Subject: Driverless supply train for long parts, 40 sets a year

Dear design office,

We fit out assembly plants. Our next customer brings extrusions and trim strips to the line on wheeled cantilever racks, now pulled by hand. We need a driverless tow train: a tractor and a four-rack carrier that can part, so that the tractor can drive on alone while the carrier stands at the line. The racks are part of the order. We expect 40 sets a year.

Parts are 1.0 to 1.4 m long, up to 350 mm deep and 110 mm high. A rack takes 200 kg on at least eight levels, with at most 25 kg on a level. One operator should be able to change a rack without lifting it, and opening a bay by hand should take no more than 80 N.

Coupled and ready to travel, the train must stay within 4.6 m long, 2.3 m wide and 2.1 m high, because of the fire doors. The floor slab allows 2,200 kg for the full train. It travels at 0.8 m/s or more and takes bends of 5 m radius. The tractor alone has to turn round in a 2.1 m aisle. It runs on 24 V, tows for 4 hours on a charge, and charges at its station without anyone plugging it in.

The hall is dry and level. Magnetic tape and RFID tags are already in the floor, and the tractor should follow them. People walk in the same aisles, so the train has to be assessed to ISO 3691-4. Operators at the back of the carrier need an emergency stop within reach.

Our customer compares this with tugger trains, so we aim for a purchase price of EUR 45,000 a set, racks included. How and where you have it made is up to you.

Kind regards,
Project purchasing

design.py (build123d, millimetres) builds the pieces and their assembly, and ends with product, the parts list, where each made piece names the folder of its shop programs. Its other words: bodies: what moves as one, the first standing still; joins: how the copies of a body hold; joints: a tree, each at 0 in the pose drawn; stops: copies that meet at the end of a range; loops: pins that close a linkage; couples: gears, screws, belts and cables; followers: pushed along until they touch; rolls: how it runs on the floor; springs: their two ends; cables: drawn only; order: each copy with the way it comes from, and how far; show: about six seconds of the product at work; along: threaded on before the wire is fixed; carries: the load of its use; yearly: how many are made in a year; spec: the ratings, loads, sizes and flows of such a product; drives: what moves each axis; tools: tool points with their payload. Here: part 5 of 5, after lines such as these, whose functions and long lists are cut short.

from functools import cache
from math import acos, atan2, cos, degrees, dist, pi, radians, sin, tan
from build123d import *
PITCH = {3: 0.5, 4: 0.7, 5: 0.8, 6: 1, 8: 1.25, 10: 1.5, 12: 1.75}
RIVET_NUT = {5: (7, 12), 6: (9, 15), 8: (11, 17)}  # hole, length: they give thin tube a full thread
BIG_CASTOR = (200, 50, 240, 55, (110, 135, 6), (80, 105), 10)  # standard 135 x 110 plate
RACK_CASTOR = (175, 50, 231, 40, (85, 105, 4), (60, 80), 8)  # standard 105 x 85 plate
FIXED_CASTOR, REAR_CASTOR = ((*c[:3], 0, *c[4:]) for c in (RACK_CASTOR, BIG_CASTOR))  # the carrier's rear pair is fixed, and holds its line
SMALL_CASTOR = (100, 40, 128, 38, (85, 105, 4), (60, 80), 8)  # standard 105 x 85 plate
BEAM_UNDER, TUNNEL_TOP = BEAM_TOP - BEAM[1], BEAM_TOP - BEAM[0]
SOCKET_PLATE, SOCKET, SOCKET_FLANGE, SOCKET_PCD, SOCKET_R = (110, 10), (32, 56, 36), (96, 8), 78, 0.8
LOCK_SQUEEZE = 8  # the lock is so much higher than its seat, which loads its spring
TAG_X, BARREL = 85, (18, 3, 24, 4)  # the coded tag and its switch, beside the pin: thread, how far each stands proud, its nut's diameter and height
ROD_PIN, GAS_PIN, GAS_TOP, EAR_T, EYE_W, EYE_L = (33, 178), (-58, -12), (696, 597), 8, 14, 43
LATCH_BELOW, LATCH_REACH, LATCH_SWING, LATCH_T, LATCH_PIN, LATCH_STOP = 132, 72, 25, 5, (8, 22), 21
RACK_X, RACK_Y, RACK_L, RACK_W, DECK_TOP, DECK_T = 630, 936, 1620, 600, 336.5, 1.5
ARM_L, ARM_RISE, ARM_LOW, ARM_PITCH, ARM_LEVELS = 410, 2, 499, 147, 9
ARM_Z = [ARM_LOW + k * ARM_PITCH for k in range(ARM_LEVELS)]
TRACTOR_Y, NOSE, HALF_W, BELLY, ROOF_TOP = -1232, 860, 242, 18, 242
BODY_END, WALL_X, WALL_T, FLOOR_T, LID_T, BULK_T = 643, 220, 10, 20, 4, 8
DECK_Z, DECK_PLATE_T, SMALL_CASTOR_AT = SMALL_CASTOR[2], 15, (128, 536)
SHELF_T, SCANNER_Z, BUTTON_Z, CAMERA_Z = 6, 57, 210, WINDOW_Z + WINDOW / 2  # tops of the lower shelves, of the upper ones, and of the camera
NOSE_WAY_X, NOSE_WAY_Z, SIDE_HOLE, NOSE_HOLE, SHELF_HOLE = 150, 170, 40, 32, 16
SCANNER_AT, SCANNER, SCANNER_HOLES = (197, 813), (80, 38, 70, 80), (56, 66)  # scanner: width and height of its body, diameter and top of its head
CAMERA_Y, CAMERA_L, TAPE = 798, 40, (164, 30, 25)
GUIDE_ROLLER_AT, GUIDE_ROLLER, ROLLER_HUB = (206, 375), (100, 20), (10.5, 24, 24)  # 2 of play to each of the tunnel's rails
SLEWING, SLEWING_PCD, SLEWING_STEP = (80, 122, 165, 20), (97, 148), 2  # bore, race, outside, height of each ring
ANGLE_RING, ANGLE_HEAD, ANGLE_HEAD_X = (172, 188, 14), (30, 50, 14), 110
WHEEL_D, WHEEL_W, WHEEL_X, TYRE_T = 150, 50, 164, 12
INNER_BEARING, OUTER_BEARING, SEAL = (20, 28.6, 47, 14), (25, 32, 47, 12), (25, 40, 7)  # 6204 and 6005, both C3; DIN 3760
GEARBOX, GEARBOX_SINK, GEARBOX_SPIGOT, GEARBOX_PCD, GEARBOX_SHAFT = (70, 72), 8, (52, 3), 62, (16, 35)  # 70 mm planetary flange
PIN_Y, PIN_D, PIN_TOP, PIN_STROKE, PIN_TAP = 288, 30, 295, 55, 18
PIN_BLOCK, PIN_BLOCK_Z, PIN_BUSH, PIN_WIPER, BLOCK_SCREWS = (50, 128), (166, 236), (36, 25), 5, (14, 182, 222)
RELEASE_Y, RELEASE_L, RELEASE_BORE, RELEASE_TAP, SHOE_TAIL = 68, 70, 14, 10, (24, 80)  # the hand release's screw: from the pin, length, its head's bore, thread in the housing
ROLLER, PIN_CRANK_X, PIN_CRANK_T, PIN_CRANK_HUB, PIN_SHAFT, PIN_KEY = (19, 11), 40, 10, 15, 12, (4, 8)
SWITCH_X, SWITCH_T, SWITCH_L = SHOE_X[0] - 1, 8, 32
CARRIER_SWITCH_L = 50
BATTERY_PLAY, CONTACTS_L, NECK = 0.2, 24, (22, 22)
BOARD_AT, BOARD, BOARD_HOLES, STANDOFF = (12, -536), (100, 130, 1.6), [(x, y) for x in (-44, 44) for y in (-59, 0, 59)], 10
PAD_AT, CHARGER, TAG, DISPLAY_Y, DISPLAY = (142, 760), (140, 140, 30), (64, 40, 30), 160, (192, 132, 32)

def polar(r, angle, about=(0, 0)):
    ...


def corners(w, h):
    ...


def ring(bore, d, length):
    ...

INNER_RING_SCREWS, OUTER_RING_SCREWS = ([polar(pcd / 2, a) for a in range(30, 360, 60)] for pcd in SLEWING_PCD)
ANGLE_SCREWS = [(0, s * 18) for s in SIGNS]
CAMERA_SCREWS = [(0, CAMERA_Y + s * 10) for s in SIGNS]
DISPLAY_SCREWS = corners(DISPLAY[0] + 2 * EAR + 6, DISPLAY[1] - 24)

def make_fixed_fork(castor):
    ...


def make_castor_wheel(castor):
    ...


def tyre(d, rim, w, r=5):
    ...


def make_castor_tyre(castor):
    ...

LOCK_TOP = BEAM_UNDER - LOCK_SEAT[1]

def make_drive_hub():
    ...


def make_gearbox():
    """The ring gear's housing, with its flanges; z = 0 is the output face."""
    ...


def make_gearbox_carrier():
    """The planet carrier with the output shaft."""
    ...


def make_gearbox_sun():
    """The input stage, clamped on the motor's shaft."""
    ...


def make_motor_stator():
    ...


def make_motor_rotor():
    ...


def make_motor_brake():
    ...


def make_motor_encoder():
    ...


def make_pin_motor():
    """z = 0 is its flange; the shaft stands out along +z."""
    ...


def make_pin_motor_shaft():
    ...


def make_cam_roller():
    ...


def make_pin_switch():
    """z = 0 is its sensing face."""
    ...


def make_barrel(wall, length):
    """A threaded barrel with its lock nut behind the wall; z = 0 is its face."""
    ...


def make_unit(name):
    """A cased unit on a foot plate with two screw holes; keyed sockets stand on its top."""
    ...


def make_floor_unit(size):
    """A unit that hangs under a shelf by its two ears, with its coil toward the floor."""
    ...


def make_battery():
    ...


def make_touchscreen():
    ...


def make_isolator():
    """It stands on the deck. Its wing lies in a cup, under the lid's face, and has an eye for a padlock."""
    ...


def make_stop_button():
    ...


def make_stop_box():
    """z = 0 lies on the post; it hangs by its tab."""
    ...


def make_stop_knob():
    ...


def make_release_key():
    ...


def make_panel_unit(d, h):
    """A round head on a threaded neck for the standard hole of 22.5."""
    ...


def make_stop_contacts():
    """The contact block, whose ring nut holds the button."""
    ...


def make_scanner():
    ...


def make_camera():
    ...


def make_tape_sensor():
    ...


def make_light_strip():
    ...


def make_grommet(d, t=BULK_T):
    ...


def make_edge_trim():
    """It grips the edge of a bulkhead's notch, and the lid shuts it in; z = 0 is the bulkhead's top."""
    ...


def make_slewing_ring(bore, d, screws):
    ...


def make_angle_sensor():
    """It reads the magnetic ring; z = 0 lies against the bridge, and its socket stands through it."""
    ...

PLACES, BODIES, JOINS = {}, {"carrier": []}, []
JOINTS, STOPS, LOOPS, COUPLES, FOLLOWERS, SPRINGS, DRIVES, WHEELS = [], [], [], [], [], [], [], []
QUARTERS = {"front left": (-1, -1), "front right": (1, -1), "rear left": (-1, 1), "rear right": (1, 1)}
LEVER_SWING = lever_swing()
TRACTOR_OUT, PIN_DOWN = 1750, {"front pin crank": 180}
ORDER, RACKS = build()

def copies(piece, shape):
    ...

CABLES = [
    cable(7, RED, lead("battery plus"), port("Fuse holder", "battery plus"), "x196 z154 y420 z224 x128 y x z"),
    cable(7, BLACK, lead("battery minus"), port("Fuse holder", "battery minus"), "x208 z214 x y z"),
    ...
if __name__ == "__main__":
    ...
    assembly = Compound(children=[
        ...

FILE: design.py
        *copies("Fixed castor tyre", make_castor_tyre(FIXED_CASTOR)),  # Fixed castor tyre
        *copies("Rear castor fork", make_fixed_fork(REAR_CASTOR)),  # Rear castor fork
        *copies("Rear castor wheel", make_castor_wheel(REAR_CASTOR)),  # Rear castor wheel
        *copies("Rear castor tyre", make_castor_tyre(REAR_CASTOR)),  # Rear castor tyre
        *copies("Roller hub", ring(*ROLLER_HUB)),  # Roller hub
        *copies("Guide roller", tyre(GUIDE_ROLLER[0], ROLLER_HUB[1] + 0.1, GUIDE_ROLLER[1], 2)),  # Guide roller
        *copies("Slewing ring inner", make_slewing_ring(*SLEWING[:2], INNER_RING_SCREWS)),  # Slewing ring inner
        *copies("Slewing ring outer", make_slewing_ring(SLEWING[1] + 0.1, SLEWING[2], OUTER_RING_SCREWS)),  # Slewing ring outer
        *copies("Angle ring", ring(*ANGLE_RING)),  # Angle ring
        *copies("Angle sensor", make_angle_sensor()),  # Angle sensor
        *copies("Drive hub", make_drive_hub()),  # Drive hub
        *copies("Drive tyre", tyre(WHEEL_D, WHEEL_D - 2 * TYRE_T, WHEEL_W)),  # Drive tyre
        *copies("Outer bearing race", ring(*OUTER_BEARING[:2], OUTER_BEARING[3])),  # Outer bearing race
        *copies("Outer bearing ring", ring(OUTER_BEARING[1] + 0.1, *OUTER_BEARING[2:])),  # Outer bearing ring
        *copies("Inner bearing race", ring(*INNER_BEARING[:2], INNER_BEARING[3])),  # Inner bearing race
        *copies("Inner bearing ring", ring(INNER_BEARING[1] + 0.1, *INNER_BEARING[2:])),  # Inner bearing ring
        *copies("Shaft seal", ring(*SEAL)),  # Shaft seal
        *copies("Gearbox", make_gearbox()),  # Gearbox
        *copies("Gearbox carrier", make_gearbox_carrier()),  # Gearbox carrier
        *copies("Gearbox sun", make_gearbox_sun()),  # Gearbox sun
        *copies("Motor stator", make_motor_stator()),  # Motor stator
        *copies("Motor rotor", make_motor_rotor()),  # Motor rotor
        *copies("Motor brake", make_motor_brake()),  # Motor brake
        *copies("Motor encoder", make_motor_encoder()),  # Motor encoder
        *copies("Pin motor", make_pin_motor()),  # Pin motor
        *copies("Pin motor shaft", make_pin_motor_shaft()),  # Pin motor shaft
        *copies("Cam roller", make_cam_roller()),  # Cam roller
        *copies("Pin bush", ring(PIN_D + 0.02, *PIN_BUSH)),  # Pin bush
        *copies("Pin wiper", ring(PIN_D, PIN_BUSH[0], PIN_WIPER)),  # Pin wiper
        *copies("Pin switch", make_pin_switch()),  # Pin switch
        *copies("Safety switch", make_pin_switch()),  # Safety switch
        *copies("Carrier switch", make_barrel(LID_T, CARRIER_SWITCH_L)),  # Carrier switch
        *copies("Carrier tag", make_barrel(SOCKET_PLATE[1], 22)),  # Carrier tag
        *copies("Servo drive", make_unit("Servo drive")),  # Servo drive
        *copies("Contactor", make_unit("Contactor")),  # Contactor
        *copies("Release unit", make_unit("Release unit")),  # Release unit
        *copies("Fuse holder", make_unit("Fuse holder")),  # Fuse holder
        *copies("DC converter", make_unit("DC converter")),  # DC converter
        *copies("Radio receiver", make_unit("Radio receiver")),  # Radio receiver
        *copies("Computer", make_unit("Computer")),  # Computer
        *copies("Safety controller", make_unit("Safety controller")),  # Safety controller
        *copies("Charging pad", make_floor_unit(CHARGER)),  # Charging pad
        *copies("Tag reader", make_floor_unit(TAG)),  # Tag reader
        *copies("Battery", make_battery()),  # Battery
        *copies("Touchscreen", make_touchscreen()),  # Touchscreen
        *copies("Isolator", make_isolator()),  # Isolator
        *copies("Stop button", make_stop_button()),  # Stop button
        *copies("Stop contacts", make_stop_contacts()),  # Stop contacts
        *copies("Stop box", make_stop_box()),  # Stop box
        *copies("Stop knob", make_stop_knob()),  # Stop knob
        *copies("Release key", make_release_key()),  # Release key
        *copies("Reset button", make_panel_unit(28, 14)),  # Reset button
        *copies("Antenna", make_panel_unit(46, 16)),  # Antenna
        *copies("Buzzer", make_panel_unit(30, 12)),  # Buzzer
        *copies("Ring nut", ring(NECK[0], 30, 6)),  # Ring nut
        *copies("Scanner", make_scanner()),  # Scanner
        *copies("Camera", make_camera()),  # Camera
        *copies("Tape sensor", make_tape_sensor()),  # Tape sensor
        *copies("Light strip", make_light_strip()),  # Light strip
        *copies("Nose grommet", make_grommet(NOSE_HOLE)),  # Nose grommet
        *copies("Grommet", make_grommet(SIDE_HOLE)),  # Grommet
        *copies("Shelf grommet", make_grommet(SHELF_HOLE, SHELF_T)),  # Shelf grommet
        *copies("Edge trim", make_edge_trim()),  # Edge trim
    ])


STEEL, STRONG_STEEL, BLUE = "mild steel S235", "structural steel S355", "#14407f"
GEARMOTOR = "servo gearmotor 24 V 400 W 3000 rpm with brake, encoder and 12:1 planetary gearbox of 70 mm, 1,050 N radial"
PIN_GEARMOTOR = "geared DC motor 24 V 48 W, 30 rpm, 8 Nm"
GAS_SPRING = "gas spring 10/22, 70 stroke, 900 N, damped to 30 mm/s in extension and compression over its whole stroke, for any position, with eyes"
FLOOR_LOCK = f"floor lock, a foot brake with toggle pedal and sprung foot, {LOCK_TOP + LOCK_SQUEEZE} high"
STOP_UNIT = "emergency stop button 22 mm with two NC contacts 24 V 2 A"
RADIO_STOP = "wireless emergency stop transmitter, self-contained, two channels"
FIXED_UNIT, REAR_UNIT = (f"fixed castor {c[0]} x {c[1]}{brake}, polyurethane, {c[2]} high, {kg} kg" for c, brake, kg in ((FIXED_CASTOR, " with wheel brake", 400), (REAR_CASTOR, "", 800)))
ROLLER_UNIT, SLEWING_UNIT = "guide roller 100 x 20, polyurethane, with ball bearing, 150 kg", "slewing ring 80 x 165 x 22 with crossed rollers, sealed"
DRIVE_WHEEL = "drive wheel 150 x 50, polyurethane on cast iron, bore 20 H7 with keyway"
CARRIER_UNIT, RACK_UNIT, TRACTOR_UNIT = (f"swivel castor {c[0]} x {c[1]}, polyurethane, {c[2]} high, {kg} kg" for c, kg in ((BIG_CASTOR, 800), (RACK_CASTOR, 400), (SMALL_CASTOR, 250)))


def made(material, finish, *names):
    return {name: {"folder": name.lower().replace(" ", "_"), "material": material, "finish": finish} for name in names}


def bought(name, material=None, finish=None, grams=None, threads=None):
    return {key: value for key, value in dict(bought=name, material=material, finish=finish, grams=grams, threads=threads).items() if value}


def male(d, a, b, pitch=None):
    return {"male": True, "d": d, "pitch": pitch or PITCH[d], "from": a, "to": b}


def female(d, a, b, pitch=None):
    return {**male(d, a, b, pitch), "male": False}


NECK_THREAD = [male(NECK[0], (0, 0, 0), (0, 0, -NECK[1]), 1)]
SHOWN = "front left"
RACK_KG, GRAVITY = 200, 9.81
SHOW_ROLL, SHOW_OUT, SHOW_TURN, SHOW_STEER = 900, 420, 60, 35
turns = lambda mm, d: round(degrees(2 * mm / d))
rack_at = lambda mm: {f"{SHOWN} rack": mm, **{f"{SHOWN} rack {k} wheel": -turns(mm, RACK_CASTOR[0]) for k in (1, 2, 3, 4)}}


def wheels(mm, turn):
    arc = radians(turn) * (WHEEL_X + WHEEL_W / 2)
    return {"right wheel": turns(mm - arc, WHEEL_D), "left wheel": turns(mm + arc, WHEEL_D)}


def steered(angle):
    """The wheels swivel the drive unit under the standing tractor."""
    return {"steering": angle, **wheels(0, angle)}


def driven(mm, turn=0):
    """The tractor's wheels when it has run so far, and has then turned on the spot."""
    move = wheels(mm, turn)
    for name, (sx, sy) in QUARTERS.items():
        x, y = sx * SMALL_CASTOR_AT[0], sy * SMALL_CASTOR_AT[1]
        move[f"tractor {name} swivel"] = round(degrees(atan2(-y, -x))) if turn else 0
        move[f"tractor {name} wheel"] = turns(mm + radians(turn) * dist((0, 0), (x, y)), SMALL_CASTOR[0])
    return move


# Coupled, the train is a tricycle: the tunnel's rails hold the tractor in line, its drive unit steers, and the carrier's fixed rear castors, 2.3 m behind, hold the course,
#   in braking too. On 4 m the unit stands at 30 degrees; drag and bend then ask 500 N of its 980 N of grip. Bends under 4 m are taken at half speed.
# Alone, with its pin down and its steering locked, the tractor turns on the spot. Coupled, it only runs forward, within the front scanner's field.
# It docks backward at 0.1 m/s, with its pin down. The rear camera steers it to within 10 of the tunnel's middle; up to 25 off, a rubbing shelf meets the flared rail and
#   leads it in, and the pods pass under the spines.
# Dead, it is pushed with a release key turned; the release screw lowers its pin, and four M12 hoist rings in its walls lift it.
# It is built for dry indoor floors: its castor and wheel bays are open below.
product = {
    "name": "With cantilever racks and driverless tractor",
    "yearly": 40,
    "pieces": {
        **made(STEEL, "zinc steel", "Keel", "Cross tube", "Lane", "Hinge lug", "Hinge sleeve", "Pad sleeve", "Housing plate", "Castor bearer", "Castor pad", "Hanger",
               "Tunnel web", "Sill", "Middle sill", "Spine", "Base beam", "Tunnel beam", "Bumper", "Wing", "Inner post", "Middle post", "Outer post", "Cross bar",
               "Side rail", "Rafter", "Stay", "Stay cap", "Knee brace", "Strut", "Roof tube", "Roof plate", "Bolt plate", "Foot plate", "Push bar", "Buffer plate",
               "Socket plate", "Lock seat", "Ramp tie", "Ramp skid", "Guide foot right", "Guide foot left", "Guide blade right", "Guide blade left", "Crank spacer",
               "Rest bracket", "Lever fork", "Lever", "Rod ear", "Spring ear", "Post ear", "Handle block", "Link rod", "Latch hook", "Latch stud", "Latch pin",
               "Castor strip", "Rack deck", "End rail", "Battery strap", "Spring tube", "Spring spigot", "Pin shoe", "Pin crank",
               "Ramp skid left", "Reflector guard", "Short fork", "Ear boss", "Lever guide", "Spring lug", "Lock post", "Lock peg", "Lever sleeve", "Post sleeve", "Pivot boss",
               "Locating sleeve"),
        **made(STRONG_STEEL, "zinc steel", "Floor channel", "Keel way", "Tunnel rail", "Ramp cheek", "Inner tread", "Outer tread", "Rack side", "Rack rung", "Upright",
               "Top tie", "Arm", "Inner tread left", "Outer tread left"),
        **made(STEEL, "#6b5a2e paint", "Ramp crank"),
        **made(STEEL, "black paint", "Loop handle"),
        **made(STEEL, "#0c1c33 paint", "Floor plate", "Side wall", "Drive bulkhead", "Middle bulkhead", "End bulkhead", "Battery deck", "Control deck", "Swing lug",
               "Motor plate", "Scanner shelf", "Camera shelf", "Battery floor", "Bridge", "Turntable", "Stop stud", "Switch plate", "Button shelf", "Nose shelf", "Rubbing shelf"),
        **made(STEEL, f"{BLUE} paint", "End lid", "Rear lid", "Middle lid"),
        **made("ABS", f"{BLUE} plastic", "Upper panel", "Lower panel"),
        **made("PETG", f"{BLUE} plastic", "Upper pod right", "Upper pod left", "Lower pod right", "Lower pod left", "Upper nose", "Lower nose", "Rear pod right", "Rear pod left"),
        **made("PETG", "#ff6a2b plastic", "Light lens"),
        **made("aluminium 5052-H32", "white paint", "Sign"),
        **made("acetal (POM)", "white plastic", "Rest block"),
        **made("rubber NBR", "black rubber", "Tip strip", "End pad", "Earthing strap"),
        **made("aluminium 6061-T6", "aluminium", "Gear case", "Gear cover", "Pin housing"),
        **made("alloy steel 42CrMo4", "steel", "Axle", "Axle gear", "Pinion", "Swing sleeve"),
        **made("case-hardening steel 16MnCr5", "blackened steel", "Socket", "Tow pin"),
        **made("free-cutting steel 11SMnPb30", "zinc steel", "Spring guide"),
        **made("spring steel", "blackened steel", "Wheel spring", "Pin spring"),
        **made("stainless steel 304", "steel", "Latch spring"),
        **made("FR4", "green plastic", "Driver board"),
        **made(STEEL, "zinc steel", "Housing rib", "Housing gusset"),
        "Bolt M8x12": bought("ISO4017 M8x12"),
        "Bolt M8x16": bought("ISO4017 M8x16"),
        "Bolt M8x20": bought("ISO4017 M8x20"),
        "Bolt M8x25": bought("ISO4017 M8x25"),
        "Bolt M8x30": bought("ISO4017 M8x30"),
        "Bolt M8x45": bought("ISO4017 M8x45"),
        "Bolt M8x55": bought("ISO4017 M8x55"),
        "Bolt M8x60": bought("ISO4017 M8x60"),
        "Bolt M8x70": bought("ISO4017 M8x70"),
        "Bolt M8x90": bought("ISO4017 M8x90"),
        "Bolt M10x16": bought("ISO4017 M10x16"),
        "Bolt M10x25": bought("ISO4017 M10x25"),
        "Bolt M12x90": bought("ISO4017 M12x90"),
        "Bolt M6x120": bought("ISO4017 M6x120"),
        "Screw M3x6": bought("ISO4762 M3x6"),
        "Screw M4x12": bought("ISO4762 M4x12"),
        "Screw M4x20": bought("ISO4762 M4x20"),
        "Screw M4x40": bought("ISO4762 M4x40"),
        "Screw M5x12": bought("ISO4762 M5x12"),
        "Screw M5x16": bought("ISO4762 M5x16"),
        "Screw M5x30": bought("ISO4762 M5x30"),
        "Screw M6x20": bought("ISO4762 M6x20"),
        "Screw M6x25": bought("ISO4762 M6x25"),
        "Screw M8x25": bought("ISO4762 M8x25"),
        "Screw M10x40": bought("ISO4762 M10x40"),
        "Screw M10x50": bought("ISO4762 M10x50"),
        "Screw M10x140": bought("ISO4762 M10x140"),
        "Button screw M6x10": bought("ISO7380 M6x10"),
        "Button screw M6x16": bought("ISO7380 M6x16"),
        "Sunk screw M5x12": bought("ISO10642 M5x12"),
        "Sunk screw M5x16": bought("ISO10642 M5x16"),
        "Sunk screw M5x30": bought("ISO10642 M5x30"),
        "Sunk screw M5x35": bought("ISO10642 M5x35"),
        "Sunk screw M5x50": bought("ISO10642 M5x50"),
        "Set screw M5x10": bought("ISO4026 M5x10"),
        "Release screw": bought("fully threaded socket screw M8 x 70 with locking patch", "steel", "zinc steel", threads=[male(8, (0, 0, 0), (0, 0, -RELEASE_L))]),
        "Nut M6": bought("ISO7040 M6"),
        "Nut M8": bought("ISO7040 M8"),
        "Nut M10": bought("ISO7040 M10"),
        "Nut M12": bought("ISO7040 M12"),
        "Jam nut": bought("ISO4035 M10"),
        "Rivet nut M5": bought("blind rivet nut M5, flush head", "steel", "zinc steel", threads=[female(5, (0, 0, 0), (0, 0, -RIVET_NUT[5][1]))]),
        "Rivet nut M6": bought("blind rivet nut M6, flush head", "steel", "zinc steel", threads=[female(6, (0, 0, 0), (0, 0, -RIVET_NUT[6][1]))]),
        "Rivet nut M8": bought("blind rivet nut M8, flush head", "steel", "zinc steel", threads=[female(8, (0, 0, 0), (0, 0, -RIVET_NUT[8][1]))]),
        "Pivot screw": bought("shoulder screw ISO 7379, 12 x 50, M10", "steel", "zinc steel", threads=[male(10, (0, 0, 0), (0, 0, -16))]),
        "Eye screw": bought("shoulder screw ISO 7379, 10 x 16, M8", "steel", "zinc steel", threads=[male(8, (0, 0, 0), (0, 0, -13))]),
        "Crank screw": bought("shoulder screw ISO 7379, 10 x 25, M8", "steel", "zinc steel", threads=[male(8, (0, 0, 0), (0, 0, -13))]),
        "Clip": bought("DIN6799 8"),
        "Dowel": bought("ISO2338 5x20"),
        "Standoff": bought("hexagon spacer M3 x 10, male and female", "brass", "brass", threads=[male(3, (0, 0, 0), (0, 0, -6)), female(3, (0, 0, STANDOFF), (0, 0, 3))]),
        "Washer": bought("large washer ISO 7093, 8.4 x 24 x 2", "steel", "zinc steel"),
        "Small washer": bought("ISO7089 M8"),
        "Thick washer": bought("thick washer DIN 7349, 8.4 x 21 x 4", "steel", "zinc steel"),
        "End washer": bought("shaft end washer 8.4 x 30 x 4", "steel", "zinc steel"),
        "Droop washer": bought("large washer ISO 7093, 10.5 x 30 x 2.5", "steel", "zinc steel"),
        "Gear key": bought("parallel key DIN 6885 A 6 x 6 x 18", "steel", "steel"),
        "Wheel key": bought("parallel key DIN 6885 A 6 x 6 x 32", "steel", "steel"),
        "Pinion key": bought("parallel key DIN 6885 A 5 x 5 x 18", "steel", "steel"),
        "Crank key": bought("parallel key DIN 6885 A 4 x 4 x 8", "steel", "steel"),
        "Arm plug": bought("ribbed tube plug 20 x 20", "HDPE", "black plastic"),
        "Square plug": bought("ribbed tube plug 40 x 40", "HDPE", "black plastic"),
        "Post plug": bought("ribbed tube plug 60 x 40 x 2", "HDPE", "black plastic"),
        "Beam plug": bought("ribbed tube plug 60 x 40 x 3", "HDPE", "black plastic"),
        "Lever plug": bought("ribbed tube plug 35 x 35", "HDPE", "black plastic"),
        "Rack buffer": bought("rubber buffer 30 x 30 with stud M8 x 10", "rubber", "black rubber", threads=[male(8, (0, 0, 0), (0, 0, -10))]),
        "Lever damper": bought("rubber buffer 25 x 30 with thread M8 x 12", "rubber", "black rubber", threads=[female(8, (0, 0, 0), (0, 0, 12))]),
        "Reflector": bought("self-adhesive reflector 238 x 48", "acrylic", "#fbe94f plastic"),
        "Lever bush": bought("polymer flanged bush 12 x 14 x 17", "acetal (POM)", "dark grey plastic"),
        "Swing bush": bought("polymer flanged bush 20 x 23 x 16.5", "acetal (POM)", "dark grey plastic"),
        "Rod end": bought("rod end DIN ISO 12240-4, M10 female", "steel", "zinc steel", 75, [female(10, (0, 0, EYE_L), (0, 0, EYE_L - 20))]),
        "Gas cylinder": bought(GAS_SPRING, "steel", "black paint", 230),
        "Gas piston": bought(GAS_SPRING, "steel", "chrome", 110),
        "Floor lock": bought(FLOOR_LOCK, "steel", "zinc steel", 1700),
        "Lock foot": bought(FLOOR_LOCK, "steel", "#8a8230 plastic", 600),
        "Carrier castor plate": bought(CARRIER_UNIT, "steel", "zinc steel", 900),
        "Carrier castor fork": bought(CARRIER_UNIT, "steel", "zinc steel", 750),
        "Carrier castor wheel": bought(CARRIER_UNIT, "aluminium", "#a9abab paint", 1900),
        "Carrier castor tyre": bought(CARRIER_UNIT, "TPU", "#c9b53c plastic", 600),
        "Rack castor plate": bought(RACK_UNIT, "steel", "zinc steel", 450),
        "Rack castor fork": bought(RACK_UNIT, "steel", "zinc steel", 750),
        "Rack castor wheel": bought(RACK_UNIT, "aluminium", "#a9abab paint", 1100),
        "Rack castor tyre": bought(RACK_UNIT, "TPU", "#c9b53c plastic", 400),
        "Tractor castor plate": bought(TRACTOR_UNIT, "steel", "zinc steel", 450),
        "Tractor castor fork": bought(TRACTOR_UNIT, "steel", "zinc steel", 480),
        "Tractor castor wheel": bought(TRACTOR_UNIT, "aluminium", "#a9abab paint", 400),
        "Tractor castor tyre": bought(TRACTOR_UNIT, "TPU", "#c9b53c plastic", 130),
        "Fixed castor fork": bought(FIXED_UNIT, "steel", "zinc steel", 1000),
        "Fixed castor wheel": bought(FIXED_UNIT, "aluminium", "#a9abab paint", 1100),
        "Fixed castor tyre": bought(FIXED_UNIT, "TPU", "#c9b53c plastic", 400),
        "Rear castor fork": bought(REAR_UNIT, "steel", "zinc steel", 1200),
        "Rear castor wheel": bought(REAR_UNIT, "aluminium", "#a9abab paint", 1900),
        "Rear castor tyre": bought(REAR_UNIT, "TPU", "#c9b53c plastic", 600),
        "Roller hub": bought(ROLLER_UNIT, "steel", "steel", 70),
        "Guide roller": bought(ROLLER_UNIT, "TPU", "#b5651d plastic", 330),
        "Slewing ring inner": bought(SLEWING_UNIT, "steel", "steel", 1050, [female(6, (*c, 0), (*c, SLEWING[3])) for c in INNER_RING_SCREWS]),
        "Slewing ring outer": bought(SLEWING_UNIT, "steel", "steel", 1550, [female(6, (*c, SLEWING[3]), (*c, 0)) for c in OUTER_RING_SCREWS]),
        "Angle ring": bought("magnetic code ring 172 x 188 x 14", "steel", "dark grey plastic", 350),
        "Angle sensor": bought("absolute angle sensor 24 V 1 W, two channels", "aluminium", "black plastic", 70, [female(4, (*c, 0), (*c, -12)) for c in ANGLE_SCREWS]),
        "Drive hub": bought(DRIVE_WHEEL, "cast iron", "grey paint", 2700),
        "Drive tyre": bought(DRIVE_WHEEL, "TPU", "#b5651d plastic", 300),
        "Outer bearing race": bought("BEARING 6005"),
        "Outer bearing ring": bought("BEARING 6005"),
        "Inner bearing race": bought("BEARING 6204"),
        "Inner bearing ring": bought("BEARING 6204"),
        "Shaft seal": bought("lip seal DIN 3760 25 x 40 x 7", "rubber NBR", "black rubber"),
        "Gearbox": bought(GEARMOTOR, "steel", "dark grey paint", 1150, [female(5, (*polar(GEARBOX_PCD / 2, a), 0), (*polar(GEARBOX_PCD / 2, a), -12)) for a in (45, 135, 225, 315)]),
        "Gearbox carrier": bought(GEARMOTOR, "steel", "steel", 450),
        "Gearbox sun": bought(GEARMOTOR, "steel", "steel", 80),
        "Motor stator": bought(GEARMOTOR, "steel", "black paint", 850),
        "Motor rotor": bought(GEARMOTOR, "steel", "steel", 400),
        "Motor brake": bought(GEARMOTOR, "steel", "dark grey paint", 450),
        "Motor encoder": bought(GEARMOTOR, "steel", "red plastic", 120),
        "Pin motor": bought(PIN_GEARMOTOR, "steel", "black paint", 1300),
        "Pin motor shaft": bought(PIN_GEARMOTOR, "steel", "steel", 45),
        "Cam roller": bought("short-stud cam follower 19 x 11, M8 x 10", "steel", "steel", 28, [male(8, (0, 0, 0), (0, 0, -PIN_CRANK_T))]),
        "Pin bush": bought("sintered bronze bush 30 x 36 x 25", "sintered bronze", "bronze"),
        "Pin wiper": bought("rod wiper 30 x 36 x 5", "rubber NBR", "black rubber"),
        "Pin switch": bought("inductive switch M12, 24 V PNP, 4 mm, flush", "brass", "chrome", 20, [male(12, (0, 0, 0), (0, 0, SWITCH_T - 1), 1)]),
        "Safety switch": bought("fail-safe inductive switch M12, 24 V, two OSSD outputs, PL d, 4 mm, flush", "brass", "yellow plastic", 25, [male(12, (0, 0, 0), (0, 0, SWITCH_T - 1), 1)]),
        "Carrier switch": bought("coded RFID safety switch M18, 24 V 1 W, two OSSD outputs, PL e, 12 mm", "PA6", "yellow plastic", 45, [male(BARREL[0], (0, 0, 0), (0, 0, BARREL[1] + LID_T), 1)]),
        "Carrier tag": bought("coded passive tag M18", "PA6", "yellow plastic", 12, [male(BARREL[0], (0, 0, 0), (0, 0, BARREL[1] + SOCKET_PLATE[1]), 1)]),
        "Servo drive": bought("servo drive 24 V 25 A, 65 A peak, with logic supply, safe stop 1, safe speed, brake output and release input", "aluminium", "aluminium", 380),
        "Contactor": bought("safety contactor 24 V 120 A with precharge resistor", "aluminium", "black plastic", 420),
        "Release unit": bought("brake release unit 24 V 2 A with its own 1 Ah NiMH back-up pack, charger and fuse", "aluminium", "black plastic", 520),
        "Fuse holder": bought("fuse holder with return bar, 60 A main, 40 A charging and 10 A control fuse", "aluminium", "black plastic", 190),
        "DC converter": bought("DC converter 24 V to 24 V 8 A, regulated and fused", "aluminium", "aluminium", 260),
        "Radio receiver": bought("radio emergency stop receiver 24 V 2 W, two channels, with its hand-held and wall transmitters", "aluminium", "yellow plastic", 150),
        "Computer": bought("fanless vehicle computer 24 V 20 W with wireless LAN, CAN and Ethernet switch", "aluminium", "dark grey paint", 650),
        "Safety controller": bought("safety controller 24 V 5 W, two channels", "aluminium", "yellow plastic", 320),
        "Charging pad": bought("inductive charging receiver 24 V 30 A, CAN, with shielded back and its floor transmitter", "PA6", "black plastic", 1400),
        "Tag reader": bought("RFID floor tag reader 24 V 2 W", "PA6", "black plastic", 110),
        "Battery": bought("LiFePO4 battery 25.6 V 84 Ah, 80 A, 160 A peak, with management, protection and thermistor", "ABS", "dark grey plastic", 19000),
        "Touchscreen": bought("7 inch touchscreen 24 V 6 W", "ABS", "black plastic", 600, [female(5, (*c, 0), (*c, -8)) for c in DISPLAY_SCREWS]),
        "Isolator": bought("battery isolator switch 24 V 150 A with sunk, lockable wing", "PA6", "red plastic", 380),
        "Stop button": bought(STOP_UNIT, "PA6", "red plastic", 20, [male(22, (0, 0, 0), (0, 0, -SHELF_T - 8), 1)]),
        "Stop contacts": bought(STOP_UNIT, "PA6", "yellow plastic", 25, [female(22, (0, 0, 0), (0, 0, 9), 1)]),
        "Stop box": bought(RADIO_STOP, "PA6", "yellow plastic", 220),
        "Stop knob": bought(RADIO_STOP, "PA6", "red plastic", 15),
        "Release key": bought("key switch 22 mm, 24 V 2 A", "PA6", "black plastic", 40, NECK_THREAD),
        "Reset button": bought("push button 22 mm, 24 V 2 A", "PA6", "blue plastic", 25, NECK_THREAD),
        "Antenna": bought("puck antenna 868 MHz, 2.4 and 5 GHz, for a 22 mm hole", "ABS", "black plastic", 45, NECK_THREAD),
        "Buzzer": bought("panel buzzer 22 mm, 24 V 1 W, 90 dB", "PA6", "black plastic", 25, NECK_THREAD),
        "Ring nut": bought("ring nut M22 x 1", "brass", "chrome", 12, [female(22, (0, 0, 0), (0, 0, 6), 1)]),
        "Scanner": bought("safety laser scanner 270 degrees, 24 V 4 W", "aluminium", "black plastic", 670, [female(4, (*c, 0), (*c, 10)) for c in corners(*SCANNER_HOLES)]),
        "Camera": bought("3D camera 24 V 3 W", "aluminium", "black plastic", 110, [female(4, (x, y - CAMERA_Y, 0), (x, y - CAMERA_Y, -10)) for x, y in CAMERA_SCREWS]),
        "Tape sensor": bought("magnetic tape sensor 24 V 1 W, CAN", "aluminium", "black plastic", 220),
        "Light strip": bought("flexible COB LED strip 24 V 3 W, 12 x 2", "TPU", "white plastic", 14),
        "Nose grommet": bought("cable grommet 26 x 32", "rubber EPDM", "black rubber"),
        "Grommet": bought("cable grommet 34 x 40", "rubber EPDM", "black rubber"),
        "Shelf grommet": bought("cable grommet 10 x 16", "rubber EPDM", "black rubber"),
        "Edge trim": bought("edge trim with steel clips, for 8 mm plate", "rubber EPDM", "black rubber"),
    },
    "bodies": BODIES, "joins": JOINS, "joints": JOINTS, "stops": STOPS, "loops": LOOPS, "couples": COUPLES, "followers": FOLLOWERS, "springs": SPRINGS,
    "drives": DRIVES, "cables": CABLES, "order": ORDER,
    "tools": [{"on": RACKS[name][0], "at": [sx * RACK_X, sy * RACK_Y, ARM_Z[ARM_LEVELS // 2]], "payload_kg": RACK_KG} for name, (sx, sy) in QUARTERS.items()],
    "carries": [{"on": arms, "newtons": round(RACK_KG * GRAVITY)} for _, arms in RACKS.values()],
    "spec": {"grams": 911000,
             "volts": 24, "watts": 900, "run_hours": 4,  # watts at full pull; towing the loaded carrier takes 520 W of the battery's 2,150 Wh
             "loads": [{"on": "Tow pin-1", "newtons": 3000, "way": [0, 1, 0], "at": [0, TRACTOR_Y - PIN_Y, TUNNEL_TOP + 18]}]},
    "rolls": {"along": [0, -1, 0], "wheels": WHEELS},
    "show": [
        {"move": steered(SHOW_STEER), "seconds": 0.4},
        {"move": steered(0), "seconds": 0.3},
        {"move": {"roll": SHOW_ROLL}, "seconds": 1.1},
        {"move": {f"{SHOWN} latch": LATCH_SWING}, "seconds": 0.3},
        {"move": {f"{SHOWN} lever": LEVER_SWING}, "seconds": 0.7},
        {"move": rack_at(SHOW_OUT), "seconds": 0.6},
        {"move": rack_at(0), "seconds": 0.5},
        {"move": {f"{SHOWN} lever": 0}, "seconds": 0.5},
        {"move": {f"{SHOWN} latch": 0, **PIN_DOWN}, "seconds": 0.5},
        {"move": {"tractor.slide": TRACTOR_OUT, **driven(SHOW_ROLL + TRACTOR_OUT)}, "seconds": 1.5},
        {"move": {"tractor.turn": SHOW_TURN, **driven(SHOW_ROLL + TRACTOR_OUT, SHOW_TURN)}, "seconds": 0.8},
    ],
}
